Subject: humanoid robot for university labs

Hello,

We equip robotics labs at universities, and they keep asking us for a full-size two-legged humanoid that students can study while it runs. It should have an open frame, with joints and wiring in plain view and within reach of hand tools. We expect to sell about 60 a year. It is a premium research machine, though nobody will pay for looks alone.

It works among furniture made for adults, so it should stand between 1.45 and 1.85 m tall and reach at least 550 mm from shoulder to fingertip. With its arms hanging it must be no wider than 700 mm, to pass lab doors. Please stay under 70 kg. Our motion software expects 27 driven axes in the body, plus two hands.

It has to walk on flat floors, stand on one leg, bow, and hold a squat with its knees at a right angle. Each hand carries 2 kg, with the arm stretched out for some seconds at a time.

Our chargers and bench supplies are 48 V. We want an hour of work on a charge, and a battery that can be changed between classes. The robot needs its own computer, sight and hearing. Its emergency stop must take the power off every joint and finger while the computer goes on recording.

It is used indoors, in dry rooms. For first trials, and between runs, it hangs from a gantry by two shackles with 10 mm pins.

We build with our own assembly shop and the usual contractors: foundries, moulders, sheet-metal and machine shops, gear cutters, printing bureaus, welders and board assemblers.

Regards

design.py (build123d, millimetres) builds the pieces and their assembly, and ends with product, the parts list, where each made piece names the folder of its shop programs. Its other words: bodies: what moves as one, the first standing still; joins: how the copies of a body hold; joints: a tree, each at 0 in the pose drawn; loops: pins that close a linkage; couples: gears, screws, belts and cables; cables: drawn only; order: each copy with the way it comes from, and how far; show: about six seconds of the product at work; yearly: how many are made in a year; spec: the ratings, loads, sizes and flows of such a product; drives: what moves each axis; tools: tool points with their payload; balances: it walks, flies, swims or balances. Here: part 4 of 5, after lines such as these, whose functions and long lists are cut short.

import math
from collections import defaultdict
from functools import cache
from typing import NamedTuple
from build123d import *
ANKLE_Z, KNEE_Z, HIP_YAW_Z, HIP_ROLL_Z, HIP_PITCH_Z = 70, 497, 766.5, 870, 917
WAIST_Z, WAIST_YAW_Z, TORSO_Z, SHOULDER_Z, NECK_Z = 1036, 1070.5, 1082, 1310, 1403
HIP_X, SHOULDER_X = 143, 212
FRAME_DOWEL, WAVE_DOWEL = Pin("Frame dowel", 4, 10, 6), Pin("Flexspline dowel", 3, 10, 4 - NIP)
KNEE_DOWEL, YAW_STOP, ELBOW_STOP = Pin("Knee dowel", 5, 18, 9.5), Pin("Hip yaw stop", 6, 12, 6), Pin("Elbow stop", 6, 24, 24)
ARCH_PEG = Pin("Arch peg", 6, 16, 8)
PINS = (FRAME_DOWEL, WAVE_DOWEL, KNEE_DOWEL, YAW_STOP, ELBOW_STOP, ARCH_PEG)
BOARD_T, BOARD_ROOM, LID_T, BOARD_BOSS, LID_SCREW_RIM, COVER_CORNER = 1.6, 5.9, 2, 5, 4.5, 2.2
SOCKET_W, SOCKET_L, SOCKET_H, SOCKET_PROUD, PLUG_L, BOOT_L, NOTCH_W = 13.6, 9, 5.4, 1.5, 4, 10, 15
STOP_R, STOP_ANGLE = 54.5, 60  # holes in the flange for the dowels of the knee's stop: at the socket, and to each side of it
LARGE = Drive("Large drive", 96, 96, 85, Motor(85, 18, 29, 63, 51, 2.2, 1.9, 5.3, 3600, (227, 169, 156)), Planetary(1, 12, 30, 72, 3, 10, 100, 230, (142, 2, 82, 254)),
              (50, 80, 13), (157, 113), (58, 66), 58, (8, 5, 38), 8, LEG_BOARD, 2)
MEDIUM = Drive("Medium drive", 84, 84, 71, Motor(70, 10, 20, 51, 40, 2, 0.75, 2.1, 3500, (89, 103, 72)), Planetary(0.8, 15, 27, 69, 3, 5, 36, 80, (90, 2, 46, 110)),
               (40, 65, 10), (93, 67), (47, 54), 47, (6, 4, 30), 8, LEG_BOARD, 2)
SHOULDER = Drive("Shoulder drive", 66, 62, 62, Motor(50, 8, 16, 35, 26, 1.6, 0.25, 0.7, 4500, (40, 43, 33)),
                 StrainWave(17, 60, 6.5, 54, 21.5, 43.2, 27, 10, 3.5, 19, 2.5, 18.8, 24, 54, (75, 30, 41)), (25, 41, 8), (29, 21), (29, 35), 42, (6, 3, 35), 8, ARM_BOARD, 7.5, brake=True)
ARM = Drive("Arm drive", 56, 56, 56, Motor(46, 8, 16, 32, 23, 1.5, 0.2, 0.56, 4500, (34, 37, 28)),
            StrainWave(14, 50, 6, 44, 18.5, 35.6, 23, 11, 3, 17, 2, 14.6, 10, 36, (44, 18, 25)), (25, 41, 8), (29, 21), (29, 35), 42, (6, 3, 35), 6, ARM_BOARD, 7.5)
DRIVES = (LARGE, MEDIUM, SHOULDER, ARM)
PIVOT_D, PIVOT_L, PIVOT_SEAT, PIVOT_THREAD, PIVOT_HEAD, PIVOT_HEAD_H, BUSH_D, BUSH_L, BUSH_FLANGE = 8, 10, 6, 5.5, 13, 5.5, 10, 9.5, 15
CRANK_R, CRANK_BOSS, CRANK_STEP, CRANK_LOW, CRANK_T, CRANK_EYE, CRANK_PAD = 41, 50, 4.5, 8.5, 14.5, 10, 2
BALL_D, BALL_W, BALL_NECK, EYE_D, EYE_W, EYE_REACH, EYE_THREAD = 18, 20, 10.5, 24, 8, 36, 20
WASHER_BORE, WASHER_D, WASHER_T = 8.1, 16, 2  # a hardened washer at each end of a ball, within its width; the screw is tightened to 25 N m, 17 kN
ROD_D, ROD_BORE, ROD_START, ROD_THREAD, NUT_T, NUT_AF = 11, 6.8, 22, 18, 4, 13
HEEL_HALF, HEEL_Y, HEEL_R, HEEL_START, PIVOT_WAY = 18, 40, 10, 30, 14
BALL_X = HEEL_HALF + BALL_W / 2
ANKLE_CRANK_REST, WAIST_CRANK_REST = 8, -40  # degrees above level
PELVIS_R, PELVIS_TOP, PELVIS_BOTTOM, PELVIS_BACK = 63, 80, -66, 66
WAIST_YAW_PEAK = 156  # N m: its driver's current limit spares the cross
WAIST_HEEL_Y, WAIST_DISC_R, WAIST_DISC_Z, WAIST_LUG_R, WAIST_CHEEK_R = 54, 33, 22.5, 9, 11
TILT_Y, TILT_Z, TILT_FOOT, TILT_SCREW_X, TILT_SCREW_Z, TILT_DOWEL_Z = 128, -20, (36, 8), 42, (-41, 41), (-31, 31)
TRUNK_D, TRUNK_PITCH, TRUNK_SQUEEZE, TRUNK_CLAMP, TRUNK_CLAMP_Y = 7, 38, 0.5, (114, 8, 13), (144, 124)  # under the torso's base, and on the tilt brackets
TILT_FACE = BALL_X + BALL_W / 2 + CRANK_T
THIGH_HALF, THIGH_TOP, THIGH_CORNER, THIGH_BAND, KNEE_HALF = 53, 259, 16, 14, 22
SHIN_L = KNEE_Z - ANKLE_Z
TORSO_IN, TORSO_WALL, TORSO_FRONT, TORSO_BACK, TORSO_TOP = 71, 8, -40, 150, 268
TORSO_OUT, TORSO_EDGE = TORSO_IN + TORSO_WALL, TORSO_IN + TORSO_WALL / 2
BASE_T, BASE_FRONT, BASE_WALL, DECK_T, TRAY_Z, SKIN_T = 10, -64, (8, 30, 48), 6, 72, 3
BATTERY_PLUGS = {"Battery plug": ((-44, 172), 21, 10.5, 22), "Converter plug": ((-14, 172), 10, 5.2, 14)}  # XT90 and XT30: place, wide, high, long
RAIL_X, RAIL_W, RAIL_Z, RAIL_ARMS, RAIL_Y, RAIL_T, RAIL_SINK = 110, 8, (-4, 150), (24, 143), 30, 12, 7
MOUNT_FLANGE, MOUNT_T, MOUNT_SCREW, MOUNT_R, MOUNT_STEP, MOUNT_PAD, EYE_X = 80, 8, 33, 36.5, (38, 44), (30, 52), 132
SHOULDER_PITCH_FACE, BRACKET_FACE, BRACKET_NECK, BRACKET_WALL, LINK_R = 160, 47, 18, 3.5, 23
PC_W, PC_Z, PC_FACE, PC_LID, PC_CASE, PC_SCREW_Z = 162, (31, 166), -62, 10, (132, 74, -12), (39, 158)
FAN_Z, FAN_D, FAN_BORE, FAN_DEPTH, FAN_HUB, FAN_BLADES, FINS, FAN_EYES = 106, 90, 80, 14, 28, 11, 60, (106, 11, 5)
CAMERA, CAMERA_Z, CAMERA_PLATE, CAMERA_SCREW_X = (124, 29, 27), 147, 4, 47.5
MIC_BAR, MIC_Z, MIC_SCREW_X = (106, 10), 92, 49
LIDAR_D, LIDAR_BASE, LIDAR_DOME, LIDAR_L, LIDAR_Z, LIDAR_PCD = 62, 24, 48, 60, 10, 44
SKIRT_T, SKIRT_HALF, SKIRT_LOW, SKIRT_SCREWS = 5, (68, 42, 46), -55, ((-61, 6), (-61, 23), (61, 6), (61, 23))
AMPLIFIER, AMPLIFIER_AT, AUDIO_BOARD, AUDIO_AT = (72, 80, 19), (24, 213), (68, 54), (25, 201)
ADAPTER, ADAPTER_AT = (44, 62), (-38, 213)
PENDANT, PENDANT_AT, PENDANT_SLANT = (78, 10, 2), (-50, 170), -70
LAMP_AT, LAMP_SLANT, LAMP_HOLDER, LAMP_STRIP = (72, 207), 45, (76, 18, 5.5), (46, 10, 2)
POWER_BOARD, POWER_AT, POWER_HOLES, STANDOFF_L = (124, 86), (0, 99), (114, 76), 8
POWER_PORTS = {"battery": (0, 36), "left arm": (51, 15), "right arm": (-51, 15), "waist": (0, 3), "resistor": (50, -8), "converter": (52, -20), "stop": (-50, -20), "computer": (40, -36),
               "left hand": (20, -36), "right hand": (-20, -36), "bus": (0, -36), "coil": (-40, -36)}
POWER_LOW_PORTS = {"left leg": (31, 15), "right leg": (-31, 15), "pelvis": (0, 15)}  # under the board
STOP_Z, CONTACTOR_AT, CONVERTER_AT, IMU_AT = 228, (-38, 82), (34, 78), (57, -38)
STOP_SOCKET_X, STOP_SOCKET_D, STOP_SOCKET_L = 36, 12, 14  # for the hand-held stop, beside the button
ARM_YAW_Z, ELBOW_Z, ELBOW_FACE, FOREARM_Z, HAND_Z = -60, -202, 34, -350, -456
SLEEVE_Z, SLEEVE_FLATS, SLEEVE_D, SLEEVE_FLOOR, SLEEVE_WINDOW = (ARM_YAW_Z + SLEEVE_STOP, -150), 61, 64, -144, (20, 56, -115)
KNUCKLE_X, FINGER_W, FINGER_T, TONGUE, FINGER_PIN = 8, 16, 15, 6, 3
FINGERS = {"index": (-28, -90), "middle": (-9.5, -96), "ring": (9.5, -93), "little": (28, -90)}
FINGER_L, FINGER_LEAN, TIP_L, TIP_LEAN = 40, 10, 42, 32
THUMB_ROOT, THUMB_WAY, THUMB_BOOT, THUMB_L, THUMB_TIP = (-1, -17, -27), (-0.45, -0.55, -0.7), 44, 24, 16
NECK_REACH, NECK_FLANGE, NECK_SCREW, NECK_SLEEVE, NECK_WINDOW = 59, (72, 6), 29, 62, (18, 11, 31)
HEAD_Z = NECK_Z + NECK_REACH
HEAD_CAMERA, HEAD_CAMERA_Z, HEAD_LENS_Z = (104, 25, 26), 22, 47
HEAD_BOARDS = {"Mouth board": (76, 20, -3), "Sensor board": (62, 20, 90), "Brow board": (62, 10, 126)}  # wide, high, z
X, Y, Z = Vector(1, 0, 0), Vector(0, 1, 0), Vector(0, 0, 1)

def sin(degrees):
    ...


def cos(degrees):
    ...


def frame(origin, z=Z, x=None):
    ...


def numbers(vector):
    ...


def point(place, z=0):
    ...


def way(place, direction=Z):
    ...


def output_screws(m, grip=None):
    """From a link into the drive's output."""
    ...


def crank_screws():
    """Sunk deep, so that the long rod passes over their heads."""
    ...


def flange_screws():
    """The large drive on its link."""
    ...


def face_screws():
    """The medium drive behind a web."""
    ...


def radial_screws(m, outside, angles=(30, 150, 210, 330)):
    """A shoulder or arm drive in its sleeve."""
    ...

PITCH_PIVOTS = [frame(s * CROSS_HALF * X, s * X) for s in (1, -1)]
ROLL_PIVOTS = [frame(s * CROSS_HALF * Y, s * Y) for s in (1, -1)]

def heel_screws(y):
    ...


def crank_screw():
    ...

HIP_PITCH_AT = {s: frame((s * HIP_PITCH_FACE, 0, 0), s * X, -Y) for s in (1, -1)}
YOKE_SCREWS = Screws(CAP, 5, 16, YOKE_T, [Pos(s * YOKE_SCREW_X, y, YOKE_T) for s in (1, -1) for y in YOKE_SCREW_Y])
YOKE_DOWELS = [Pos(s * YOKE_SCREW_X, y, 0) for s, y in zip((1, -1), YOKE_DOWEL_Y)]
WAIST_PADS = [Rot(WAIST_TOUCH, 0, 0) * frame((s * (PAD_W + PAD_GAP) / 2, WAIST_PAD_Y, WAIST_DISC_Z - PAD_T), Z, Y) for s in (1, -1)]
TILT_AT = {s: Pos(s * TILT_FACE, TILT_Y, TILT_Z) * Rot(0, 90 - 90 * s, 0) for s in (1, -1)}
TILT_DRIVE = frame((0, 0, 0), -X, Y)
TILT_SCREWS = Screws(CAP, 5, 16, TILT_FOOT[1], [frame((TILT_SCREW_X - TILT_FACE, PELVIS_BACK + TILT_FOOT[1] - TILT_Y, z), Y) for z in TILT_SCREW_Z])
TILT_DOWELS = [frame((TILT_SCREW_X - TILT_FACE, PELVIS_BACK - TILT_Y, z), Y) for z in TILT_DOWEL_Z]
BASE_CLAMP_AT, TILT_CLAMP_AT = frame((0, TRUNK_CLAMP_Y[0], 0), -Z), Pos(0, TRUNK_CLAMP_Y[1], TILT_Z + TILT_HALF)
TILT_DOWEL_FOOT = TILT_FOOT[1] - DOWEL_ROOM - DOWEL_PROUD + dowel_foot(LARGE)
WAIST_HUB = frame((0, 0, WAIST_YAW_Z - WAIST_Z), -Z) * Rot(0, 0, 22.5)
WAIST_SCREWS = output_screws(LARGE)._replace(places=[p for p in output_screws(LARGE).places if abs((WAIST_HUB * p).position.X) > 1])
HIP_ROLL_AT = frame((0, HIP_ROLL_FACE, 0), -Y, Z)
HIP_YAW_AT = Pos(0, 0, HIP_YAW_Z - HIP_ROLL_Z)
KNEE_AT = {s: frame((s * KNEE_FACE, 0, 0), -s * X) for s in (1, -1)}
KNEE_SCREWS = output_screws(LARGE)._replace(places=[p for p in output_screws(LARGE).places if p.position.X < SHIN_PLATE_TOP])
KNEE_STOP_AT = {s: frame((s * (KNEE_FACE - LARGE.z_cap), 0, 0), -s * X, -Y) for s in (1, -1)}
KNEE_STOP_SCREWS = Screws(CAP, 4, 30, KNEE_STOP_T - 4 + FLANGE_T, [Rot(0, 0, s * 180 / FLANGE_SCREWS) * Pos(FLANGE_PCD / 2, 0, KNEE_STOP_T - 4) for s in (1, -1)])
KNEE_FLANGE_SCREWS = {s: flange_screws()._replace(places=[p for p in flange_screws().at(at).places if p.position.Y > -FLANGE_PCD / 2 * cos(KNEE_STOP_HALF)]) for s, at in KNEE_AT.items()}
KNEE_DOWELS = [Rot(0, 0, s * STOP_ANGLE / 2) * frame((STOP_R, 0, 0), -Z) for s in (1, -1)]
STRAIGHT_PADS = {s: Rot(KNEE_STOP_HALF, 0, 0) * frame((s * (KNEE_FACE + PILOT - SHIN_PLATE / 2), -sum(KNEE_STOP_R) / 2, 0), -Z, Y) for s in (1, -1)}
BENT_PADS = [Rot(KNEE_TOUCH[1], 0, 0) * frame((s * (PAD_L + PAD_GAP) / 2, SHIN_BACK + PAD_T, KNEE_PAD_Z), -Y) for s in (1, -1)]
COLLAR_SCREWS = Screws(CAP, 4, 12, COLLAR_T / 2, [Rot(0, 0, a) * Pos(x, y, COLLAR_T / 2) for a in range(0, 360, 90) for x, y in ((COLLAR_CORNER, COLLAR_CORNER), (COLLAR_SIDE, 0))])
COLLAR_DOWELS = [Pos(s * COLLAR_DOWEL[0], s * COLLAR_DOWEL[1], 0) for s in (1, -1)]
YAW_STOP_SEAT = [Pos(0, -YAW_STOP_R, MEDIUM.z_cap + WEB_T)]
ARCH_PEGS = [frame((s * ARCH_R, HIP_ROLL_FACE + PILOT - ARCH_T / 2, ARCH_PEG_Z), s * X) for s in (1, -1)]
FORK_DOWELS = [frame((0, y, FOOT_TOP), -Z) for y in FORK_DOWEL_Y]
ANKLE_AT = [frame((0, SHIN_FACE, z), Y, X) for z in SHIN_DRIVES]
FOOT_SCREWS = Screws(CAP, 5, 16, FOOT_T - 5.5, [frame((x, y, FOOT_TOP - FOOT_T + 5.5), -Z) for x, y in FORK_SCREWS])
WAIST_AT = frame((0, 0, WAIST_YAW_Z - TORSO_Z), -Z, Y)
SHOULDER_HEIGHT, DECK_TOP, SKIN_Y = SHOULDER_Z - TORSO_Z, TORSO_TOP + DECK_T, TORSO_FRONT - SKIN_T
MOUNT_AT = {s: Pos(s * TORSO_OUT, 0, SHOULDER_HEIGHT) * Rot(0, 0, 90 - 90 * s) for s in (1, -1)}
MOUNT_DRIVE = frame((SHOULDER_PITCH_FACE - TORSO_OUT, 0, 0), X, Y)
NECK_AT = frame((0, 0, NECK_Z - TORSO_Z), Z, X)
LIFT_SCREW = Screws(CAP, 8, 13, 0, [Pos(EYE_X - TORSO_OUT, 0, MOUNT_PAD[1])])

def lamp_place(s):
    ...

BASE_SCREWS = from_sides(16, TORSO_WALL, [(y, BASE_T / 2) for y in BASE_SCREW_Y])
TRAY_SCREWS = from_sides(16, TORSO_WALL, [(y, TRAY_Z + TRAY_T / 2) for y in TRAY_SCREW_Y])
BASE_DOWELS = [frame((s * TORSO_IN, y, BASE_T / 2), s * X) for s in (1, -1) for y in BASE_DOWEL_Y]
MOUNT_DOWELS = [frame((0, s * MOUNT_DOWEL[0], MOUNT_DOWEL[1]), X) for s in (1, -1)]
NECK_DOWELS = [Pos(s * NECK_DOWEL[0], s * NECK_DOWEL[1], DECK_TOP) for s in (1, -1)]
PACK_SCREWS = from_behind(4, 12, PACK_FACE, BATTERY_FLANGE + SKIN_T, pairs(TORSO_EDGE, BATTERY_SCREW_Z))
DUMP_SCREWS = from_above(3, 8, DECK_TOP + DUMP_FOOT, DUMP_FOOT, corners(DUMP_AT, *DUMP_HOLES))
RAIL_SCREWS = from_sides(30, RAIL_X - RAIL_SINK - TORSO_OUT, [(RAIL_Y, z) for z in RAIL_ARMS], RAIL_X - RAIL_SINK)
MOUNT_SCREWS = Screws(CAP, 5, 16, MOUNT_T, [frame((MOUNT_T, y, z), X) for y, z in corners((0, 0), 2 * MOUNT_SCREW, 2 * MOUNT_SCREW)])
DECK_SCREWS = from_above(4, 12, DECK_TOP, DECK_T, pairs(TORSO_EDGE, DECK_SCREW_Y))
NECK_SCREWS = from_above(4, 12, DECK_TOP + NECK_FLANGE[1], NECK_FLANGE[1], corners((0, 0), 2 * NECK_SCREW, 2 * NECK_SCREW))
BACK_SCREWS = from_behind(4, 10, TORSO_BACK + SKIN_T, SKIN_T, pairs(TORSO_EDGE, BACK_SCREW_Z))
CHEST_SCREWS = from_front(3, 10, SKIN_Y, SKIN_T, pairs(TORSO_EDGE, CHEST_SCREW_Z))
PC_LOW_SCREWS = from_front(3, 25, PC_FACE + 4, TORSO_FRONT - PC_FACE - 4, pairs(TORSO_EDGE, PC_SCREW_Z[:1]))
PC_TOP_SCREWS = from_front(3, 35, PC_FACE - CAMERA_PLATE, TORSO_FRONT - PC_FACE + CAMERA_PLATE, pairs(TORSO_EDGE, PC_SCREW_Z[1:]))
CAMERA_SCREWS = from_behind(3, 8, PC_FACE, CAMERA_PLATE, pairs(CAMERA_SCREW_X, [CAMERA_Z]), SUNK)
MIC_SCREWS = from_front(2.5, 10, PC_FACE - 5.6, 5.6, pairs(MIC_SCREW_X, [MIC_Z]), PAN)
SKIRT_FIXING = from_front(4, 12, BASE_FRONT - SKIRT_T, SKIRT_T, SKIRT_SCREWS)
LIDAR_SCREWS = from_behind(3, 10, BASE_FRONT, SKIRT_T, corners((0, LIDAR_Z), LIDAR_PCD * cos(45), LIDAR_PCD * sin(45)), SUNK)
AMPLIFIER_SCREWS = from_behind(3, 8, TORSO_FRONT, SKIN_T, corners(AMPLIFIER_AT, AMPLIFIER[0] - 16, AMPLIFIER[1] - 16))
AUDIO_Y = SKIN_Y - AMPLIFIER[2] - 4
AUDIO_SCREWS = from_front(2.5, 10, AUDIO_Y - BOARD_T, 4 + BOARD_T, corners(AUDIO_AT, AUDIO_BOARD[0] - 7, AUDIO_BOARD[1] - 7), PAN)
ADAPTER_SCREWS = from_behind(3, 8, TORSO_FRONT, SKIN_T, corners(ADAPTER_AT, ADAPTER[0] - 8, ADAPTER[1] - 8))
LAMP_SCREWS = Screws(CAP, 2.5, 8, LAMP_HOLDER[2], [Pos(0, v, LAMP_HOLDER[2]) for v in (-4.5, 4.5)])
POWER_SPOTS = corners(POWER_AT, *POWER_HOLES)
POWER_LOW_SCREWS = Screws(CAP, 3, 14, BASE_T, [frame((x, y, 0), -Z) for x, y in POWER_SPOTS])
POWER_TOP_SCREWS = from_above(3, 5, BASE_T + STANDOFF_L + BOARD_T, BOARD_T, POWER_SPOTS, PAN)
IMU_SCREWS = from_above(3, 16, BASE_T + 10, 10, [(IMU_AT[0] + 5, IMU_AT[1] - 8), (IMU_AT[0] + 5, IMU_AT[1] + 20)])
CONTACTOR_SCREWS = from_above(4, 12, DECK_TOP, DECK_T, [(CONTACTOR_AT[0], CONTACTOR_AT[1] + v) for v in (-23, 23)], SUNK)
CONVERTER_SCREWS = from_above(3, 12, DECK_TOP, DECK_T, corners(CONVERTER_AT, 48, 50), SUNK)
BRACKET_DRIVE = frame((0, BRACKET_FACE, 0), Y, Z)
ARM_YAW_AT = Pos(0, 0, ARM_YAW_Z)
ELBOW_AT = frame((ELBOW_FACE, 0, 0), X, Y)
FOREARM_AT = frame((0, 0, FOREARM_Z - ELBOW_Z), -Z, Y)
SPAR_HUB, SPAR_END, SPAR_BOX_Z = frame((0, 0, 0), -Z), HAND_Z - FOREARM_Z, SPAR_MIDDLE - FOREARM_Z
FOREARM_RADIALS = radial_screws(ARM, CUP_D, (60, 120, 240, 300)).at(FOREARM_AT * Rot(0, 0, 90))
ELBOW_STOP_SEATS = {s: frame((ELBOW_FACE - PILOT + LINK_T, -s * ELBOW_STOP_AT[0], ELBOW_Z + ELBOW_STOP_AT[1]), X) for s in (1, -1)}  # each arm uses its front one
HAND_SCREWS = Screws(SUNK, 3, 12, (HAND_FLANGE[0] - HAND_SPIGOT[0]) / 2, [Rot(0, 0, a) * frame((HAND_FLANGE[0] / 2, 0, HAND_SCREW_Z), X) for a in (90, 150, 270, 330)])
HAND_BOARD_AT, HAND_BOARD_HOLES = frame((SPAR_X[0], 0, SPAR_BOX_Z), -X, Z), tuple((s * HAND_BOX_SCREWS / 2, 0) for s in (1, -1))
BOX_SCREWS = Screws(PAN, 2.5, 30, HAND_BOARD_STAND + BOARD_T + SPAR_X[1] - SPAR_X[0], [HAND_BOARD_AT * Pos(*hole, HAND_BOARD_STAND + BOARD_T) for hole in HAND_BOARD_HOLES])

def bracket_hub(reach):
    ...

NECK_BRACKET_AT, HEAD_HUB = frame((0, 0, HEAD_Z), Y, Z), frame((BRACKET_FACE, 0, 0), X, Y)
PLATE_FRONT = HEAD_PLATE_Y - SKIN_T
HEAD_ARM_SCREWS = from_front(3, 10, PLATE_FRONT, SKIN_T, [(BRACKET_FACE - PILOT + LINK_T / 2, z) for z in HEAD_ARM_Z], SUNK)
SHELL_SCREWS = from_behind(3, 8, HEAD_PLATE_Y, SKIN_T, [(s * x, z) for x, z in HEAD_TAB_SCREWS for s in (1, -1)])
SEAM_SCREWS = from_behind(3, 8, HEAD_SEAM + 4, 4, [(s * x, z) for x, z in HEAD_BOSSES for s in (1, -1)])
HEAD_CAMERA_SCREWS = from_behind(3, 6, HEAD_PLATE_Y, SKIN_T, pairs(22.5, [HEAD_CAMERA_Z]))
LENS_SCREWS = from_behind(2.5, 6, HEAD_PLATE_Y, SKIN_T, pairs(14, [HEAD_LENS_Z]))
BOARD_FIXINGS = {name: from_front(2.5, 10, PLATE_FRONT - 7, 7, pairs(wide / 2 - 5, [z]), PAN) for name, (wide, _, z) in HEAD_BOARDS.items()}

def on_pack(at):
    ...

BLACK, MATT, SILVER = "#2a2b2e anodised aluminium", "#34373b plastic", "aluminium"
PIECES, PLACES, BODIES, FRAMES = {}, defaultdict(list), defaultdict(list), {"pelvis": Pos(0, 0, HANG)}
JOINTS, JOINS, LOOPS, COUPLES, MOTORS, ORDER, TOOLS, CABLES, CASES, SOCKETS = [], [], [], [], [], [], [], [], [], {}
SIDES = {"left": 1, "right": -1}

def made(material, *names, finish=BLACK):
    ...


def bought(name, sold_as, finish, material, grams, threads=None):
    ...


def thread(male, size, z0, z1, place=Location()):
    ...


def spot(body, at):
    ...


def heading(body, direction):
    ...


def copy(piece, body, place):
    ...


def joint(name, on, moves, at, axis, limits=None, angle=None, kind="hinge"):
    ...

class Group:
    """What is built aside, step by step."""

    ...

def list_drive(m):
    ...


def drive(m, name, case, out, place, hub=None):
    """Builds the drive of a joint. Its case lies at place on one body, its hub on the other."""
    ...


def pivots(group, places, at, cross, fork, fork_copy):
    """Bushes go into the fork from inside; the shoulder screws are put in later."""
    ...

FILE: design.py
def crank_turn(place, ball, centres):
    """The angle about the drive's axis at which a rod of that length reaches the ball."""
    low, high = -75, 75
    gap = lambda a: ((place * Rot(0, 0, a) * Pos(CRANK_R, 0, CRANK_T + BALL_W / 2)).position - ball).length - centres
    for _ in range(40):
        low, high = ((low + high) / 2, high) if gap(low) * gap((low + high) / 2) > 0 else (low, (low + high) / 2)
    return low


def rod_length(hub, ball):
    return round(((hub * Pos(CRANK_R, 0, CRANK_T + BALL_W / 2)).position - ball).length)


def crank_drive(name, case, place, hub, heel, ball):
    """A medium drive whose crank is turned to meet its rod."""
    reach = (FRAMES[case].inverse() * FRAMES[heel] * Pos(ball)).position
    joint(name, case, name, place.position, way(place), angle=crank_turn(hub, reach, rod_length(hub, ball)))
    return drive(MEDIUM, name, case, name, place, hub)


def differential(pitch, roll, levers):
    """The last two motors work these two joints together: with each other for the one, against each other for the other."""
    for motor, name, other, lever in zip(MOTORS[-2:], (pitch, roll), (roll, pitch), levers):
        motor.update({"joint": name, "with": other, "speed": round(motor["speed"] * CRANK_R / lever)}, **{k: round(2 * motor[k] * lever / CRANK_R, 1) for k in ("rated", "peak")})


def push_rod(piece, crank, hub, heel, bolt):
    """A rod with its two ends, from a crank's pin to a bolt on the heel."""
    name, pin, ball = f"{crank} rod", hub * Pos(CRANK_R, 0, CRANK_T + BALL_W / 2), bolt * Pos(0, 0, -BALL_W / 2)
    a, b = FRAMES[crank] * pin, FRAMES[heel] * ball
    along, centres = (b.position - a.position).normalized(), rod_length(hub, ball.position)
    FRAMES[name] = Location()
    JOINTS.append({"name": name, "type": "ball", "on": crank, "moves": name, "at": point(a), "axis": numbers(along), "range": [-90, 90]})
    LOOPS.append({"between": [name, heel], "type": "ball", "at": point(b)})
    rod = Group(name)
    rod.put(piece, name, frame(a.position + along * ROD_START, along, way(a).cross(along).normalized()))
    for end, body, place, out in ((a, crank, pin, -along), (b, heel, ball, along)):
        eye, unit = frame(end.position, out, way(end).cross(out).normalized()), Group(f"{name} end at {body}")
        unit.step([copy("Rod end", name, eye), copy("Rod end ball", body, place)], name, out, 0)
        for k in (1, -1):  # grease holds them until the screw is in
            unit.put("Seat washer", body, place * Pos(0, 0, k * (BALL_W - WASHER_T) / 2 - WASHER_T / 2), k * way(place), 10)
        unit.put("Lock nut", name, eye * Pos(0, 0, -ROD_START), -out, 25)
        rod.fit(unit, name, out, 25)
    return rod


def build_leg(robot, word, s):
    hip, arch, thigh, shin, cross, foot = (f"{word} {part}" for part in ("hip", "arch", "thigh", "shin", "ankle cross", "foot"))
    at_pitch, at_roll, at_knee, at_ankle = Pos(0, 0, HIP_PITCH_Z) * HIP_PITCH_AT[s], Pos(s * HIP_X, 0, HIP_ROLL_Z), Pos(s * HIP_X, 0, KNEE_Z), Pos(s * HIP_X, 0, ANKLE_Z)
    at_yaw, hand = at_roll * HIP_YAW_AT, word.capitalize()
    joint(f"{word} hip pitch", "pelvis", hip, at_pitch.position, -X, (-30, 110))
    joint(f"{word} hip roll", hip, arch, at_roll.position, -s * Y, (-20, 45))
    joint(f"{word} hip yaw", arch, thigh, at_yaw.position, s * Z, (-45, 45))
    joint(f"{word} knee", thigh, shin, at_knee.position, X, (0, 125))
    joint(f"{word} ankle pitch", shin, cross, at_ankle.position, -X, (-42, 58))
    joint(f"{word} ankle roll", cross, foot, at_ankle.position, s * Y, (-20, 20))

    robot.fit(drive(LARGE, f"{word} hip pitch", "pelvis", hip, at_pitch), "pelvis", s * X, 90)
    robot.screw(flange_screws(), "pelvis", at_pitch)
    robot.plug(f"{word} hip pitch")
    robot.put(f"{hand} hip carrier", hip, at_roll, s * X, 30)
    robot.screw(output_screws(LARGE), hip, at_pitch)
    robot.fit(drive(LARGE, f"{word} hip roll", hip, arch, at_roll * HIP_ROLL_AT), hip, -Y, 110)
    robot.screw(flange_screws(), hip, at_roll * HIP_ROLL_AT)
    robot.plug(f"{word} hip roll")

    lower, shoe = Group(f"{word} lower leg"), Group(f"{word} shoe")
    pitch_screws = pivots(lower, PITCH_PIVOTS, at_ankle, cross, shin, lower.put(f"{hand} shin", shin, at_knee))
    roll_screws = pivots(shoe, ROLL_PIVOTS, at_ankle, cross, foot, fork := shoe.put("Ankle fork", foot, at_ankle))
    shoe.press(FRAME_DOWEL, foot, at_ankle, FORK_DOWELS, fork)
    plate = shoe.put("Foot", foot, at_ankle, -Z, 20)
    shoe.screw(FOOT_SCREWS, foot, at_ankle)
    JOINS.append([shoe.put("Sole", foot, at_ankle * Pos(0, 0, -ANKLE_Z), -Z, 20), plate, "glue"])
    shoe.put("Cross", cross, at_ankle, Z, 40)
    roll_screws(shoe)
    lower.fit(shoe, shin, -Z, 50)
    pitch_screws(lower)
    cranks = []
    for level_name, seat_at, reach, piece in zip(("upper", "lower"), ANKLE_AT, (s, -s), ("Long rod", "Short rod")):
        name, place, bolt = f"{word} {level_name} crank", at_knee * seat_at, at_ankle * heel_screws(HEEL_Y).places[reach < 0]
        hub = frame(place.position, Y, (reach * cos(ANKLE_CRANK_REST), 0, sin(ANKLE_CRANK_REST)))
        lower.fit(crank_drive(name, shin, place * Rot(0, 0, -90 - 30 * s), hub, foot, (bolt * Pos(0, 0, -BALL_W / 2)).position), shin, -Y, 60)
        lower.screw(face_screws(), shin, place)
        lower.plug(name)
        lower.put("Crank", name, hub, Y, 30)
        lower.screw(crank_screws(), name, hub)
        cranks.append((name, piece, hub, bolt, reach))
    differential(f"{word} ankle pitch", f"{word} ankle roll", (HEEL_Y, BALL_X))
    for name, piece, hub, bolt, reach in cranks:
        lower.fit(push_rod(piece, name, hub, foot, bolt), shin, Y + reach * X, 60)
        lower.screw(crank_screw(), name, hub)
        lower.screw(heel_screws(HEEL_Y)._replace(places=[bolt]), foot)

    leg, collar = Group(f"{word} leg"), Group(f"{word} collar")
    collar.fit(drive(MEDIUM, f"{word} hip yaw", thigh, arch, at_yaw * Rot(0, 0, -60), at_yaw), thigh)
    collar.press(YAW_STOP, thigh, at_yaw, YAW_STOP_SEAT, collar.put("Yaw collar", thigh, at_yaw, Z, 30))
    collar.screw(face_screws(), thigh, at_yaw)
    leg.press(FRAME_DOWEL, thigh, at_knee * Pos(0, 0, THIGH_TOP), COLLAR_DOWELS, bone := leg.put("Thigh", thigh, at_knee))
    leg.pad(thigh, at_knee, BENT_PADS, bone)
    leg.fit(collar, thigh, Z, 80)
    leg.screw(COLLAR_SCREWS, thigh, at_knee * Pos(0, 0, THIGH_TOP))
    leg.plug(f"{word} hip yaw")
    leg.press(ARCH_PEG, arch, at_roll, ARCH_PEGS, leg.put("Hip arch", arch, at_roll, Z, 30))
    leg.screw(output_screws(MEDIUM), arch, at_yaw)
    knee, at_stop, stop = at_knee * KNEE_AT[s], at_knee * KNEE_STOP_AT[s], Group(f"{word} knee stop")
    leg.fit(drive(LARGE, f"{word} knee", thigh, shin, knee * Rot(0, 0, -STOP_ANGLE * s), knee), thigh, -s * X, 110)
    leg.screw(KNEE_FLANGE_SCREWS[s], thigh, at_knee)
    stop.press(KNEE_DOWEL, thigh, at_stop, KNEE_DOWELS, sector := stop.put("Knee stop", thigh, at_stop))
    stop.pad(thigh, at_knee, [STRAIGHT_PADS[s]], sector)
    leg.fit(stop, thigh, -s * X, 30)
    leg.screw(KNEE_STOP_SCREWS, thigh, at_stop)
    leg.plug(f"{word} knee")
    leg.fit(lower, shin, -s * X, 120)
    leg.screw(KNEE_SCREWS, shin, knee)
    return leg, arch, at_roll * HIP_ROLL_AT


def build_waist(robot):
    at_pelvis, at_waist = Pos(0, 0, HIP_PITCH_Z), Pos(0, 0, WAIST_Z)
    # The whole bow is free at any twist. At full lean the pads leave 41 degrees, and with much twist as well the skirt leaves 20 to 38, which the controller keeps to
    joint("waist pitch", "pelvis", "waist cross", at_waist.position, X, (-15, 45))
    joint("waist roll", "waist cross", "waist", at_waist.position, Y, (-20, 20))
    joint("waist yaw", "waist", "torso", at_waist.position, Z, (-90, 90))
    yoke, fork, seat_group = Group("waist yoke"), Group("waist fork"), Group("waist")
    pitch_screws = pivots(yoke, PITCH_PIVOTS, at_waist, "waist cross", "pelvis", cheeks := yoke.put("Waist yoke", "pelvis", at_waist))
    yoke.pad("pelvis", at_waist, WAIST_PADS, cheeks)
    robot.press(FRAME_DOWEL, "pelvis", at_pelvis * Pos(0, 0, PELVIS_TOP), YOKE_DOWELS, "Pelvis-1")
    robot.fit(yoke, "pelvis", Z, 30)
    robot.screw(YOKE_SCREWS, "pelvis", at_pelvis * Pos(0, 0, PELVIS_TOP))
    roll_screws = pivots(fork, ROLL_PIVOTS, at_waist, "waist cross", "waist", fork.put("Waist fork", "waist", at_waist))
    place = Pos(0, 0, TORSO_Z) * WAIST_AT
    seat_group.fit(drive(LARGE, "waist yaw", "torso", "waist", place, at_waist * WAIST_HUB), "torso")
    MOTORS[-1]["peak"] = WAIST_YAW_PEAK
    base = seat_group.put("Torso base", "torso", Pos(0, 0, TORSO_Z), Z, 90)
    seat_group.screw(flange_screws(), "torso", place)
    seat_group.press(FRAME_DOWEL, "torso", Pos(0, 0, TORSO_Z), BASE_DOWELS, base)
    seat_group.plug("waist yaw")
    for x, y in POWER_SPOTS:
        seat_group.put("Standoff", "torso", Pos(x, y, TORSO_Z + BASE_T), Z, 20)
    seat_group.screw(POWER_LOW_SCREWS, "torso", Pos(0, 0, TORSO_Z))
    seat_group.clamp("torso", Pos(0, 0, TORSO_Z) * BASE_CLAMP_AT)
    seat_group.fit(fork, "waist", -Z, 30)
    seat_group.screw(WAIST_SCREWS, "waist", at_waist * WAIST_HUB)
    seat_group.put("Cross", "waist cross", at_waist, -Z, 40)
    roll_screws(seat_group)
    rods = []
    for word, s in SIDES.items():
        name, at, tilt = f"{word} waist crank", at_pelvis * TILT_AT[s], Group(f"{word} tilt")
        place, bolt = at * TILT_DRIVE, at_waist * heel_screws(WAIST_HEEL_Y).places[s < 0]
        hub = frame(place.position, -s * X, (0, -cos(WAIST_CRANK_REST), sin(WAIST_CRANK_REST)))
        tilt.fit(crank_drive(name, "pelvis", place, hub, "waist", (bolt * Pos(0, 0, -BALL_W / 2)).position), "pelvis")
        tilt.put("Tilt bracket", "pelvis", at, -s * X, 30)
        tilt.screw(face_screws(), "pelvis", place)
        tilt.plug(name)
        tilt.put("Crank", name, hub, -s * X, 30)
        tilt.screw(crank_screws(), name, hub)
        tilt.fit(push_rod("Waist rod", name, hub, "waist", bolt), "pelvis", -s * X, 40)
        tilt.screw(crank_screw(), name, hub)
        robot.step(keys := [copy("Leg dowel", "pelvis", at * p * Pos(0, 0, TILT_DOWEL_FOOT)) for p in TILT_DOWELS], "pelvis", Y, 25)
        JOINS.extend([key, "Pelvis-1", "press"] for key in keys)
        robot.fit(tilt, "pelvis", Y, 130)
        robot.screw(TILT_SCREWS, "pelvis", at, travel=120)
        rods.append(bolt)
    robot.clamp("pelvis", at_pelvis * TILT_CLAMP_AT)
    differential("waist pitch", "waist roll", (WAIST_HEEL_Y, BALL_X))
    robot.fit(seat_group, "waist", Z, 60)
    pitch_screws(robot)
    robot.screw(heel_screws(WAIST_HEEL_Y)._replace(places=rods), "waist")


def facing(x, y, z):
    """On the robot's front, with z toward the viewer."""
    return frame((x, y, z), -Y, X)


def spots_of(screws, middle):
    return tuple((round(p.position.X - middle[0], 2), round(p.position.Z - middle[1], 2)) for p in screws.places)


AUDIO_SOCKETS = ((-30, 13, 8, 10), (-30, 1, 8, 10), (30, -10, 8, 11), (0, 24, 26, 5))
ADAPTER_SOCKETS = ((17, 15, 9, 14), (17, 0, 9, 11), (17, -15, 9, 14), (-17, -12, 9, 16))


def build_torso(robot):
    at, t = Pos(0, 0, TORSO_Z), "torso"
    robot.put("Power board", t, at * Pos(*POWER_AT, BASE_T + STANDOFF_L), Z, 80)
    robot.screw(POWER_TOP_SCREWS, t, at)
    robot.put("Inertial sensor", t, at, Z, 80)
    robot.screw(IMU_SCREWS, t, at)
    for s, x in ((1, TORSO_IN), (-1, -TORSO_OUT)):
        plate = Group(f"torso side {s}")
        plate.press(FRAME_DOWEL, t, at * MOUNT_AT[s], MOUNT_DOWELS, plate.put("Torso side", t, at * Pos(x, 0, 0)))
        robot.fit(plate, t, s * X, 40)
    robot.screw(BASE_SCREWS, t, at)
    robot.put("Battery tray", t, at, Y, 170)
    robot.screw(TRAY_SCREWS, t, at)

    deck = Group("deck")
    deck.press(FRAME_DOWEL, t, at, NECK_DOWELS, deck.put("Torso deck", t, at))
    for piece, screws in (("Contactor", CONTACTOR_SCREWS), ("Converter", CONVERTER_SCREWS)):
        deck.put(piece, t, at, -Z, 30)
        deck.screw(screws, t, at)
    deck.put("Brake resistor", t, at, Z, 30)
    deck.screw(DUMP_SCREWS, t, at)
    deck.put("Neck sleeve", t, at, Z, 30)
    deck.screw(NECK_SCREWS, t, at)
    joint("neck yaw", t, "neck", (0, 0, HEAD_Z), Z, (-70, 70))
    deck.fit(drive(ARM, "neck yaw", t, "neck", at * NECK_AT * Rot(0, 0, 60), NECK_BRACKET_AT * bracket_hub(NECK_REACH)), t, Z, 90)
    deck.screw(radial_screws(ARM, NECK_SLEEVE), t, at * NECK_AT)
    deck.plug("neck yaw")
    robot.fit(deck, t, Z, 70)
    robot.screw(DECK_SCREWS, t, at)

    sight, chest, skirt = Group("chest camera"), Group("chest plate"), Group("lidar")
    fan = at * facing(0, PC_FACE, FAN_Z)
    robot.step([copy("Computer", t, at), copy("Fan ring", t, fan), copy("Fan", t, fan)], t, -Y, 70)
    robot.screw(PC_LOW_SCREWS, t, at)
    sight.put("Camera bracket", t, at)
    sight.put("Chest camera", t, at * facing(0, PC_FACE - CAMERA_PLATE, CAMERA_Z), -Y, 20)
    sight.screw(CAMERA_SCREWS, t, at)
    robot.fit(sight, t, -Y, 30)
    robot.screw(PC_TOP_SCREWS, t, at)
    robot.put("Microphone bar", t, at * facing(0, PC_FACE, MIC_Z), -Y, 40)
    robot.screw(MIC_SCREWS, t, at)
    skirt.put("Lidar skirt", t, at)
    skirt.step([copy("Lidar base", t, at), copy("Lidar dome", t, at * facing(0, BASE_FRONT - SKIRT_T, LIDAR_Z))], t, -Y, 30)
    skirt.screw(LIDAR_SCREWS, t, at)
    robot.fit(skirt, t, -Y, 40)
    robot.screw(SKIRT_FIXING, t, at)

    chest.put("Chest plate", t, at)
    chest.step([copy("Amplifier", t, at), copy("Amplifier board", t, at), copy("Amplifier socket", t, at)], t, -Y, 20)
    chest.screw(AMPLIFIER_SCREWS, t, at)
    for piece, place, stand, screws in (("Audio board", facing(AUDIO_AT[0], AUDIO_Y + 4, AUDIO_AT[1]), 4, AUDIO_SCREWS), ("Bus adapter", facing(ADAPTER_AT[0], SKIN_Y, ADAPTER_AT[1]), 6, ADAPTER_SCREWS)):
        chest.step(board := [copy(piece, t, at * place), copy(f"{piece} sockets", t, at * place * Pos(0, 0, stand + BOARD_T))], t, -Y, 30)
        JOINS.append([*board, "solder"])
        chest.screw(screws, t, at)
    for s in SIDES.values():
        holder = chest.put("Lamp holder", t, at * lamp_place(s), -Y, 30)
        chest.screw(LAMP_SCREWS, t, at * lamp_place(s))
        JOINS.append([chest.put("Lamp strip", t, at * lamp_place(s) * Pos(14.3, 0, LAMP_HOLDER[2] - 1), -Y, 20), holder, "glue"])
    return chest

def build_hand(word, s, wrist, at):
    """at: this hand's flange; the right hand is the left one's mirror image."""
    names, turn = [], Rot(0, 0, 90 - 90 * s)
    flip = lambda v: Vector(s * v.X, v.Y, v.Z)
    palm = copy(f"{word.capitalize()} palm", wrist, at)
    names += [copy("Hand flange", wrist, at), palm, copy("Hand back", wrist, at * turn)]

    def finger(name, on, place, pieces):
        joint(name, on, name, place.position, way(place, Y), (0, 70))
        names.extend([link := copy(pieces[0], name, place), copy(pieces[1], name, place)])
        return link

    for part, (y, z) in FINGERS.items():
        link = finger(f"{word} {part} finger", wrist, at * Pos(s * (KNUCKLE_X - 1), y, z) * turn * Rot(0, FINGER_LEAN, 0), ("Finger", "Fingertip"))
        MOTORS.append({"joint": f"{word} {part} finger", "by": [palm, link], "rated": 0.6, "peak": 1.2, "speed": 120})
    along = flip(Vector(THUMB_WAY).normalized())
    knuckle = at * frame(flip(Vector(THUMB_ROOT)) + along * (THUMB_BOOT + 10), -along, (flip(-X) - along * along.dot(flip(-X))).normalized())
    joint(base := f"{word} thumb turn", wrist, base, knuckle.position, s * along, (-45, 45))
    names.append(stub := copy("Thumb base", base, knuckle))
    link = finger(f"{word} thumb", base, knuckle * Rot(0, FINGER_LEAN, 0), ("Thumb", "Thumb tip"))
    JOINTS[-1]["range"] = [-10, 35]
    MOTORS.extend({"joint": name, "by": by, "rated": 0.6, "peak": 1.2, "speed": 120} for name, by in ((base, [palm, stub]), (f"{word} thumb", [stub, link])))
    TOOLS.append({"on": palm, "at": spot(wrist, (at * Pos(-s * 25, 0, -75)).position), "payload_kg": 2})
    return names


def build_arm(robot, word, s):
    shoulder, yoke, upper, fore, spar = (f"{word} {part}" for part in ("shoulder", "arm yoke", "upper arm", "forearm", "spar"))
    at, turn = Pos(s * SHOULDER_X, 0, SHOULDER_Z), Rot(0, 0, 90 - 90 * s)
    at_mount, at_bracket = Pos(0, 0, TORSO_Z) * MOUNT_AT[s], at * Rot(0, 90 - 90 * s, 0)
    at_upper, at_elbow, at_spar = (at * Pos(0, 0, z) * turn for z in (0, ELBOW_Z, FOREARM_Z))
    flange, reach = at * Pos(0, 0, HAND_Z), SHOULDER_X - SHOULDER_PITCH_FACE
    joint(f"{word} shoulder pitch", "torso", shoulder, at.position, -X, (-160, 160))
    joint(f"{word} shoulder roll", shoulder, yoke, at.position, -s * Y, (-10, 150))
    joint(f"{word} arm yaw", yoke, upper, at.position, s * Z, (-120, 120))
    joint(f"{word} elbow", upper, fore, at_elbow.position, -X, (0, 125))
    joint(f"{word} forearm roll", fore, spar, at_spar.position, s * Z, (-120, 120))

    robot.put("Shoulder mount", "torso", at_mount, s * X, 30)
    robot.screw(MOUNT_SCREWS, "torso", at_mount)
    robot.put("Lifting eye", "torso", at_mount * LIFT_SCREW.places[0], Z, 30)
    hub = at_bracket * bracket_hub(reach)
    robot.fit(drive(SHOULDER, f"{word} shoulder pitch", "torso", shoulder, at_mount * MOUNT_DRIVE * Rot(0, 0, 90 - 90 * s), hub), "torso", s * X, 110)
    robot.screw(radial_screws(SHOULDER, 2 * MOUNT_R), "torso", at_mount * MOUNT_DRIVE)
    robot.plug(f"{word} shoulder pitch")
    robot.put("Shoulder bracket", shoulder, at_bracket, s * X, 30)
    robot.screw(output_screws(SHOULDER), shoulder, hub)
    robot.fit(drive(SHOULDER, f"{word} shoulder roll", shoulder, yoke, at * BRACKET_DRIVE), shoulder, Y, 110)
    robot.screw(radial_screws(SHOULDER, SHOULDER.body + 2 * BRACKET_WALL), shoulder, at * BRACKET_DRIVE)
    robot.plug(f"{word} shoulder roll")

    lower = Group(f"{word} lower arm")
    lower.fit(drive(ARM, f"{word} forearm roll", fore, spar, at_elbow * FOREARM_AT * Rot(0, 0, 90 + 90 * s), at_spar * SPAR_HUB), fore)
    lower.put("Spar", spar, at_spar, -Z, 30)
    lower.screw_from_outside(output_screws(ARM), spar, at_spar * SPAR_HUB)
    lower.step([copy(piece, spar, at_spar) for piece in (("Left hand converter", "Hand plug") if s > 0 else ("Right hand converter",))], spar, s * X, 30)
    lower.put("Hand supply board", spar, at_spar * HAND_BOARD_AT, -s * X, 30)
    lower.screw(BOX_SCREWS, spar, at_spar)
    lower.step(build_hand(word, s, spar, flange), spar, -Z, 30)
    lower.screw(HAND_SCREWS, spar, flange)

    arm, elbow = Group(f"{word} arm"), Group(f"{word} elbow group")
    elbow.put("Forearm", fore, at_elbow)
    elbow.fit(lower, fore, -Z, 90)
    elbow.screw(FOREARM_RADIALS, fore, at_elbow)
    elbow.plug(f"{word} forearm roll")
    elbow.fit(drive(ARM, f"{word} elbow", fore, upper, at_elbow * ELBOW_AT * Rot(0, 0, 90 - 30 * s), at_elbow * ELBOW_AT), fore, s * X, 90)
    elbow.screw(radial_screws(ARM, ARM.body + 2 * BRACKET_WALL), fore, at_elbow * ELBOW_AT)
    elbow.plug(f"{word} elbow")
    arm.press(ELBOW_STOP, upper, at_upper, [ELBOW_STOP_SEATS[s]], arm.put("Upper arm", upper, at_upper))
    arm.fit(drive(ARM, f"{word} arm yaw", upper, yoke, at_upper * ARM_YAW_AT), upper, Z, 90)
    arm.screw(radial_screws(ARM, SLEEVE_FLATS), upper, at_upper * ARM_YAW_AT)
    arm.plug(f"{word} arm yaw")
    arm.put("Arm yoke", yoke, at, Z, 30)
    arm.screw(output_screws(ARM), yoke, at * ARM_YAW_AT)
    arm.fit(elbow, fore, -s * X, 90)
    arm.screw(output_screws(ARM), upper, at_elbow * ELBOW_AT)
    return arm, yoke, at * BRACKET_DRIVE


def build_head(robot):
    at = Pos(0, 0, HEAD_Z)
    joint("neck pitch", "neck", "head", at.position, X, (-30, 30))
    robot.put("Neck bracket", "neck", NECK_BRACKET_AT, Z, 30)
    robot.screw(output_screws(ARM), "neck", NECK_BRACKET_AT * bracket_hub(NECK_REACH))
    robot.fit(drive(ARM, "neck pitch", "neck", "head", at * HEAD_HUB), "neck", X, 90)
    robot.screw(radial_screws(ARM, ARM.body + 2 * BRACKET_WALL), "neck", at * HEAD_HUB)
    robot.plug("neck pitch")

    face, shell = Group("face"), Group("head shell")
    face.put("Head arm", "head", at)
    face.put("Head plate", "head", at, -Y, 20)
    face.screw(HEAD_ARM_SCREWS, "head", at)
    for piece, z, screws in (("Head camera", HEAD_CAMERA_Z, HEAD_CAMERA_SCREWS), ("Lens camera", HEAD_LENS_Z, LENS_SCREWS), *((n, b[2], BOARD_FIXINGS[n]) for n, b in HEAD_BOARDS.items())):
        face.put(piece, "head", at * facing(0, PLATE_FRONT, z), -Y, 40)
        face.screw(screws, "head", at)
    robot.fit(face, "head", X, 120)
    robot.screw(output_screws(ARM), "head", at * HEAD_HUB)
    skin = shell.put("Head shell", "head", at)
    for screws in (SHELL_SCREWS, SEAM_SCREWS):
        inserts = [copy("Insert", "head", at * place * Pos(0, 0, -screws.grip)) for place in screws.places]
        shell.step(inserts, "head", Y, 60)
        JOINS.extend([insert, skin, "press"] for insert in inserts)  # knurled, and melted in with a hot tip
    robot.fit(shell, "head", -Y, 120)
    robot.screw(SHELL_SCREWS, "head", at)
    robot.put("Head back", "head", at, Y, 80)
    robot.screw(SEAM_SCREWS, "head", at)


def list_pieces():
    for m in DRIVES:
        list_drive(m)
    made("aluminium 7075-T6", "Pelvis", "Tilt bracket", "Waist yoke", "Waist fork", "Left hip carrier", "Right hip carrier", "Hip arch", "Yaw collar", "Thigh", "Left shin", "Right shin", "Crank", "Ankle fork",
         "Knee stop", "Shoulder bracket", "Spar")
    made("aluminium 7075-T6", "Foot", finish="#3c4044 anodised aluminium")
    made("aluminium 6061-T6", "Torso base", "Torso side", "Battery tray", "Torso deck", "Rail", "Shoulder mount", "Neck sleeve", "Neck bracket", "Arm yoke", "Upper arm", "Forearm", "Head arm", "Trunk clamp")
    made("aluminium 5052-H32", "Back plate", "Chest plate", "Head plate")
    made("alloy steel 42CrMo4", "Long rod", "Short rod", "Waist rod", "Cross", finish="blackened steel")
    made("PA12", "Lidar skirt", "Camera bracket", "Lamp holder", finish=MATT)
    made("PA12", "Head shell", "Head back", finish="#222326 paint")
    made("rubber", "Sole", "Stop pad", finish="black rubber")
    made("FR4", "Power board", finish="green")
    for name, size in (("Lock nut", "ISO4035 M8"), ("Insert", "INSERT M3x4"), ("Leg dowel", "ISO2338 5x18"), ("Arm dowel", "ISO2338 3x8")):
        PIECES[name] = {"bought": size}
    PIECES["Lock nut"]["finish"] = "blackened steel"
    for pin in PINS:
        bought(pin.name, f"hardened dowel pin {pin.d} m6 x {pin.length}, steel, ISO 8734", "blackened steel", "hardened steel", round(pin.d**2 * pin.length / 162, 1))
    bought("Rotor magnet", "encoder ring magnet 20 x 12 x 2, ten poles on its face", "nickel", "neodymium", 3)
    bought("Output magnet", "encoder magnet 4 x 2, magnetised across, in a brass holder with stem", "brass", "neodymium and brass", 0.4)
    bought("Drive socket", "XT30 (2+2) board socket, 15 A, 30 A peak", "#e8c53a plastic", "PA6", 2)
    for name, finish in (("Drive plug", "#e8c53a plastic"), ("Drive plug boot", "#1c1d1f plastic")):
        bought(name, "XT30 (2+2) cable plug with moulded grip, 15 A, 30 A peak", finish, "PA6", 1.2 if name == "Drive plug" else 0.8)
    bought("Battery plug", "XT90 cable plug, 90 A", "#e8c53a plastic", "PA6", 8)
    bought("Converter plug", "XT30 cable plug, 15 A", "#e8c53a plastic", "PA6", 1.2)
    bought("Pivot bush", "PTFE-lined plain bearing, bore 8, outside 10, 9.5 long, with collar", "tin-plated steel", "mild steel strip with sintered bronze and PTFE lining", 2.75)
    bought("Pivot screw", "precision shoulder screw 8 x 16, short M6 thread, hardened stainless", "stainless steel", "hardened stainless steel 420", 12.5,
           [thread(True, 6, -PIVOT_SEAT - 1, -PIVOT_SEAT - PIVOT_THREAD)])
    sold = "rod end M8, male, bore 8, ball 16 wide, for 24 degrees of tilt, 10 kN"
    bought("Rod end", sold, "blackened steel", "steel", 20, [thread(True, 8, EYE_THREAD - EYE_REACH, -EYE_REACH)])
    bought("Rod end ball", sold, "chrome", "bearing steel", 14)
    bought("Seat washer", f"hardened and ground washer {WASHER_BORE} x {WASHER_D} x {WASHER_T}, 45 HRC", "blackened steel", "hardened steel", 2.3)
    bought("Standoff", "brass board pillar, 8 long, tapped M3 at both ends", "brass", "brass", 1.4, [thread(False, 3, 0, STANDOFF_L / 2), thread(False, 3, STANDOFF_L, STANDOFF_L / 2)])
    bought("Lifting eye", "forged lifting eye bolt M8, DIN 580, 140 kg", "zinc steel", "steel", 60, [thread(True, 8, 0, -LIFT_SCREW.length)])
    sold = "CAN to RS-485 converter 24 V 1 W in a case, with XT30 outlet"
    for name, finish in (("Right hand converter", "#e6e6e2 plastic"), ("Left hand converter", "#44484c plastic")):
        bought(name, sold, finish, "ABS", 24, BOX_SCREWS.threads())
    bought("Hand plug", sold, "#e8c53a plastic", "PA6", 1)
    bought("Hand supply board", "inrush limiter and filter board 24 V 3 A", "#2b302c paint", "FR4", 6)
    sold, white, grey = "five-finger robot hand with six servo actuators, 24 V 30 W, 380 g", "#e9e9e6 plastic", "#5d6469 rubber"
    for name, finish, grams in (("Hand flange", white, 14), ("Left palm", grey, 250), ("Right palm", grey, 250), ("Hand back", white, 30), ("Thumb base", white, 6), ("Finger", white, 11), ("Fingertip", grey, 5),
                                ("Thumb", white, 7), ("Thumb tip", white, 3)):
        bought(name, sold, finish, "aluminium", grams, HAND_SCREWS.threads() if name == "Hand flange" else None)
    sold = "embedded computer 24 V 90 W with finned lid and fan, USB supply 5 V 5 A and a 24 V input"
    bought("Computer", sold, "#2e3033 paint", "aluminium", 1250, MIC_SCREWS.threads())
    bought("Fan ring", sold, "#d9d6cc paint", "aluminium", 45)
    bought("Fan", sold, "#1c1d1f plastic", "PBT", 25)
    for name, size, x, grams in (("Chest camera", CAMERA, CAMERA_SCREW_X, 135), ("Head camera", HEAD_CAMERA, 22.5, 100)):
        bought(name, f"stereo depth camera {size[0]} mm, USB 5 V 3 W", "#26282b paint", "aluminium", grams, [thread(False, 3, 0, 5, Pos(s * x, 0, 0)) for s in (1, -1)])
    bought("Lens camera", "USB camera module 5 V 1 W", "#1c1d1f plastic", "ABS", 14, [thread(False, 2.5, 0, 5, Pos(s * 14, 0, 0)) for s in (1, -1)])
    bought("Lidar base", "dome lidar 24 V 8 W", "#26282b paint", "aluminium", 180, LIDAR_SCREWS.threads())
    bought("Lidar dome", "dome lidar 24 V 8 W", "#141216 paint", "PC", 50)
    sold = "audio amplifier with loudspeaker 24 V 10 W"
    bought("Amplifier", sold, "#26282b plastic", "ABS", 120, AMPLIFIER_SCREWS.threads() + AUDIO_SCREWS.threads())
    bought("Amplifier board", sold, "#1d5a3c paint", "FR4", 3)
    bought("Amplifier socket", sold, "nickel", "brass", 2)
    for name, sold, finish, grams in (("Audio board", "voice processing board 5 V 2 W", "#70767c paint", 28), ("Bus adapter", "USB to four-channel CAN adapter board 5 V 1 W", "#1f2a24 paint", 24)):
        threads = [thread(False, 3, 0, 6, Pos(*s, 0)) for s in spots_of(ADAPTER_SCREWS, ADAPTER_AT)] if name == "Bus adapter" else None
        bought(name, sold, finish, "FR4", grams, threads)
        bought(f"{name} sockets", sold, white, "PA6", 3)
    for name, sold, finish in (("Microphone bar", "microphone array board 5 V 0.5 W", "#55595e paint"), ("Mouth board", "colour camera board 5 V 1 W", "#4a4d48 paint"),
                               ("Sensor board", "USB hub board 5 V 0.5 W", "#1d5a3c paint"), ("Brow board", "lamp controller board 5 V 1 W", "#44484c paint")):
        bought(name, sold, finish, "FR4", 8)
    bought("Lamp strip", "self-adhesive LED strip, 6 LEDs, 5 V 1 W", white, "FR4", 2)
    bought("Pendant lamp", "LED bar, 6 LEDs, 5 V 1 W, hanging on its lead", "#55595e paint", "FR4", 3)
    bought("Battery", "lithium battery pack 48 V 19 Ah, 13S4P, with protection board, thermistor, power button, handle, charging socket, XT90 outlet with 60 A fuse and XT30 outlet with 10 A fuse",
           "#2e3033 paint", "aluminium", 5200)
    bought("Brake resistor", "wirewound resistor 3.3 ohm 100 W in a finned case, with a thermostat that opens at 120 C", BLACK, "aluminium", 120)
    bought("Contactor", "DC contactor 100 A with precharge, coil 24 V 3 W", "#1c1d1f plastic", "PBT", 190, CONTACTOR_SCREWS.threads())
    bought("Converter", "DC converter 48 V to 24 V 300 W", SILVER, "aluminium", 160, CONVERTER_SCREWS.threads())
    bought("Inertial sensor", "inertial measurement unit 5 V 0.5 W", "#b3261e paint", "aluminium", 20)
    sold = "emergency stop button 16 mm, 30 mm head, twist release, two break contacts in series"
    bought("Stop button", sold, "#c0281e plastic", "PA6", 16, [{"male": True, "d": 16, "pitch": 1, "from": [0, 0, 0], "to": [0, 0, -14]}])
    bought("Stop button nut", "panel nut M16 x 1", "#1c1d1f plastic", "PA6", 1.5, [{"male": False, "d": 16, "pitch": 1, "from": [0, 0, 0], "to": [0, 0, 4]}])
    bought("Stop socket", "round panel socket 12 mm, two-pole, with locking ring", "nickel", "brass", 10, [{"male": True, "d": 12, "pitch": 1, "from": [0, 0, 0], "to": [0, 0, -STOP_SOCKET_L]}])
    bought("Stop socket nut", "panel nut M12 x 1", "nickel", "brass", 1.5, [{"male": False, "d": 12, "pitch": 1, "from": [0, 0, 0], "to": [0, 0, 3]}])


def make_room():
    joints = {j["name"]: j for j in JOINTS}
    for word, other in zip(SIDES, reversed(SIDES)):
        for part in ("arm yaw", "forearm roll", "hip pitch", *(f"{finger} finger" for finger in FINGERS)):
            joints[f"{word} {part}"]["after"] = {f"{word} shoulder roll": 30}
        joints[f"{word} hip roll"]["after"] = {f"{word} shoulder roll": 45, f"{other} shoulder roll": 45, f"{other} hip roll": 20}
    joints["waist roll"]["after"] = {f"{word} shoulder roll": 45 for word in SIDES}


def build_robot():
    list_pieces()
    robot, at, t = Group("robot"), Pos(0, 0, TORSO_Z), "torso"
    robot.put("Pelvis", "pelvis", Pos(0, 0, HIP_PITCH_Z))
    legs = [build_leg(robot, word, s) for word, s in SIDES.items()]
    build_waist(robot)
    chest = build_torso(robot)
    arms = [build_arm(robot, word, s) for word, s in SIDES.items()]
    robot.fit(chest, t, -Y, 60)
    robot.screw(CHEST_SCREWS, t, at)
    pendant = at * facing(PENDANT_AT[0], PC_FACE - CAMERA_PLATE - CAMERA[2], PENDANT_AT[1]) * Rot(0, 0, PENDANT_SLANT)
    joint("pendant", t, "pendant", pendant.position, Y)
    JOINTS[-1]["slack"] = True
    robot.put("Pendant lamp", "pendant", pendant, -Y, 30)
    build_head(robot)
    back, stop = Group("back plate"), at * frame((0, TORSO_BACK + SKIN_T, STOP_Z), Y)
    back.put("Back plate", t, at)
    back.put("Stop button", t, stop, Y, 40)
    back.put("Stop button nut", t, stop * Pos(0, 0, -SKIN_T - 4), -Y, 40)
    socket = at * frame((STOP_SOCKET_X, TORSO_BACK + SKIN_T, STOP_Z), Y)
    back.put("Stop socket", t, socket, Y, 30)
    back.put("Stop socket nut", t, socket * Pos(0, 0, -SKIN_T - 3), -Y, 30)
    robot.fit(back, t, Y, 50)
    robot.screw(BACK_SCREWS, t, at)
    for s in SIDES.values():
        robot.put("Rail", t, at * Pos(0, RAIL_Y, 0) * Rot(0, 0, 90 - 90 * s) * Pos(0, -RAIL_Y, 0), s * X, 40)
    robot.screw(RAIL_SCREWS, t, at)
    for limbs, m in ((legs, LARGE), (arms, SHOULDER)):
        for limb, body, hub in limbs:
            robot.fit(limb, body, way(hub), 160)
            robot.screw(output_screws(m), body, hub)
    pack = robot.put("Battery", t, at, Y, 170)
    robot.screw(PACK_SCREWS, t, at)
    for name, (spot_on_pack, *_) in BATTERY_PLUGS.items():
        JOINS.append([robot.put(name, t, at * on_pack(spot_on_pack), Y, 20), pack, "press"])
    ORDER.extend(robot.steps)
    make_room()


ANKLE_RODS = [rod_length(frame(at.position, Y, (cos(ANKLE_CRANK_REST), 0, sin(ANKLE_CRANK_REST))), Vector(BALL_X, HEEL_Y, -SHIN_L)) for at in ANKLE_AT]
WAIST_ROD = rod_length(frame((TILT_FACE, TILT_Y, TILT_Z), -X, (0, -cos(WAIST_CRANK_REST), sin(WAIST_CRANK_REST))), Vector(BALL_X, WAIST_HEEL_Y, WAIST_Z - HIP_PITCH_Z))
build_robot()


# ---- Cables. Where one crosses a joint, its loop is long enough for the joint's whole range.
# Clamps hold the three trunks at both ends of their loops across the waist. Elsewhere ties hold each lead and splice to its link and take the pull off the plugs; they aren't drawn
SLEEVED, RED, YELLOW, GREEN = "black rubber", "#b3261e plastic", "#d8c12a plastic", "#3f9a3a plastic"
PORT_HEIGHT, SPLICE_L, SPLICE_LANE = 10, 22, 4.5


def port(name, pole=0):
    under = name in POWER_LOW_PORTS
    (x, y), z = (POWER_LOW_PORTS if under else POWER_PORTS)[name], TORSO_Z + BASE_T + STANDOFF_L
    return "torso", Vector(POWER_AT[0] + x + pole, POWER_AT[1] + y, z - PORT_HEIGHT if under else z + BOARD_T + PORT_HEIGHT), -Z if under else Z


def plug(name):
    body, mouth, _ = SOCKETS[name]
    return body, (mouth * Pos(PLUG_L + BOOT_L, 0, SOCKET_H / 2)).position, way(mouth, X)


def cable(d, finish, *route, s=1):
    """The route names a body, then points on it (mirrored by s); an end is (body, point, the way that the cable leaves it)."""
    stops, body = [], None
    for item in route:
        if isinstance(item, str):
            body = item
        elif isinstance(item[0], str):
            stops.append((body := item[0], Vector(item[1]), Vector(item[2]) * (-1 if stops else 1)))
        else:
            stops.append((body, Vector(s * item[0], item[1], item[2]), None))
    at = [Vector(spot(b, p)) for b, p, _ in stops]
    legs = [(b - a).normalized() for a, b in zip(at, at[1:])]
    mean = [legs[0], *(a + b for a, b in zip(legs, legs[1:])), legs[-1]]
    CABLES.append({"d": d, "finish": finish, "through": [[b, numbers(p), heading(b, out) if out else numbers(m.normalized())] for (b, _, out), p, m in zip(stops, at, mean)]})


def splice(body, at, along, aside, outlets=2, s=1):
    """A soldered branch of the harness in its heat-shrink tube, so that each plug takes one lead. Gives the inlet, then the outlets."""
    at, along, aside = (Vector(s * v[0], v[1], v[2]) for v in map(tuple, (at, along, aside)))
    along = along.normalized()
    aside, start, end = (aside - along * aside.dot(along)).normalized(), at - along * SPLICE_L / 2, at + along * SPLICE_L / 2
    cable(SPLICE_LANE * outlets + 2, SLEEVED, (body, start, along), (body, end, -along))
    return (body, start, -along), *((body, end + aside * SPLICE_LANE * (k - (outlets - 1) / 2), along) for k in range(outlets))


def trunk(name, lane, s=1):
    """From its plug through the clamp under the torso, in a free loop that is long enough for bow, lean and twist together, and through the clamp on the pelvis."""
    (upper, lower), (_, thick, high), x = TRUNK_CLAMP_Y, TRUNK_CLAMP, lane * TRUNK_PITCH
    top, low = TORSO_Z - high, HIP_PITCH_Z + TILT_CLAMP_AT.position.Z + high
    held = lambda body, y, z, direction: (body, (s * x, y, z), direction)
    return (port(name), held("torso", upper - thick / 2, top, -Y), held("torso", upper + thick / 2, top, -Y), (x, 196, 1054), (x, 232, 1000), "pelvis", (x, 240, 925), (x, 216, 880), (x, 178, 892), (x, 163, 937),
            held("pelvis", lower + thick / 2, low, Y), held("pelvis", lower - thick / 2, low, Y))


def wire_leg(word, s):
    hip, arch, thigh, shin = (f"{word} {part}" for part in ("hip", "arch", "thigh", "shin"))
    at_hip, roll, down = splice(hip, (137, 48, 960), (0.25, 0, -1), Y, s=s)
    at_thigh, yaw, on = splice(thigh, (143, 16, 660), -Y, -Z, s=s)
    at_knee, below, knee = splice(thigh, (143, -28, 631), -Z, X, s=s)
    at_shin, lower, upper = splice(shin, (88, -22, 432), (0.1, -0.7, -1), X, s=s)
    cable(TRUNK_D, SLEEVED, *trunk(f"{word} leg", 1, s), (46, 97, 963), (58, 84, 994), (76, 72, 1021), (100, 46, 1031), (126, 26, 1014), at_hip, s=s)
    cable(5, SLEEVED, roll, plug(f"{word} hip roll"), s=s)
    cable(7, SLEEVED, down, (145, 72, 906), (143, 110, 850), arch, (143, 136, 785), thigh, (143, 132, 715), (143, 96, 668), at_thigh, s=s)
    cable(5, SLEEVED, yaw, (143, -22, 664), (HIP_X + s * 17, -52, 672), (HIP_X + s * 29, -66, 692), plug(f"{word} hip yaw"), s=s)
    cable(7, SLEEVED, on, at_knee, s=s)
    cable(5, SLEEVED, knee, (153, -30, 604), (174, -35, 597), (190, -48, 578), (187, -62, 548), plug(f"{word} knee"), s=s)
    # It passes the knee on the inner side and behind the axis, so a bend only slackens it
    cable(6, SLEEVED, below, (135, -32, 604), (111, -36, 593), (85, -15, 574), (78, -6, 533), shin, (79, 8, 469), at_shin, s=s)
    cable(5, SLEEVED, upper, (98, -37, 415), plug(f"{word} upper crank"), s=s)
    cable(5, SLEEVED, lower, (88, -40, 396), (96, -42, 350), plug(f"{word} lower crank"), s=s)


def wire_pelvis():
    behind, right, middle, left = splice("pelvis", (0, 104, 957), -Y, X, 3)
    inside, *hips = splice("pelvis", (0, -6, 969), (0, -1, 0.2), -X)
    cable(TRUNK_D, SLEEVED, *trunk("pelvis", 0)[:-1], behind)
    cable(6, SLEEVED, middle, (0, 72, 950), (0, 52, 946), (0, 29.5, 954.5), inside)
    for (word, s), crank, hip in zip(SIDES.items(), (left, right), hips):
        cable(5, SLEEVED, crank, (7, 74, 939), (5, 88, 910), (6, 128, 874), (24, 168, 852), (66, 194, 858), (102, 204, 884), plug(f"{word} waist crank"), s=s)
        cable(5, SLEEVED, hip, (4, -42, 958), (5.5, -64, 936), plug(f"{word} hip pitch"), s=s)
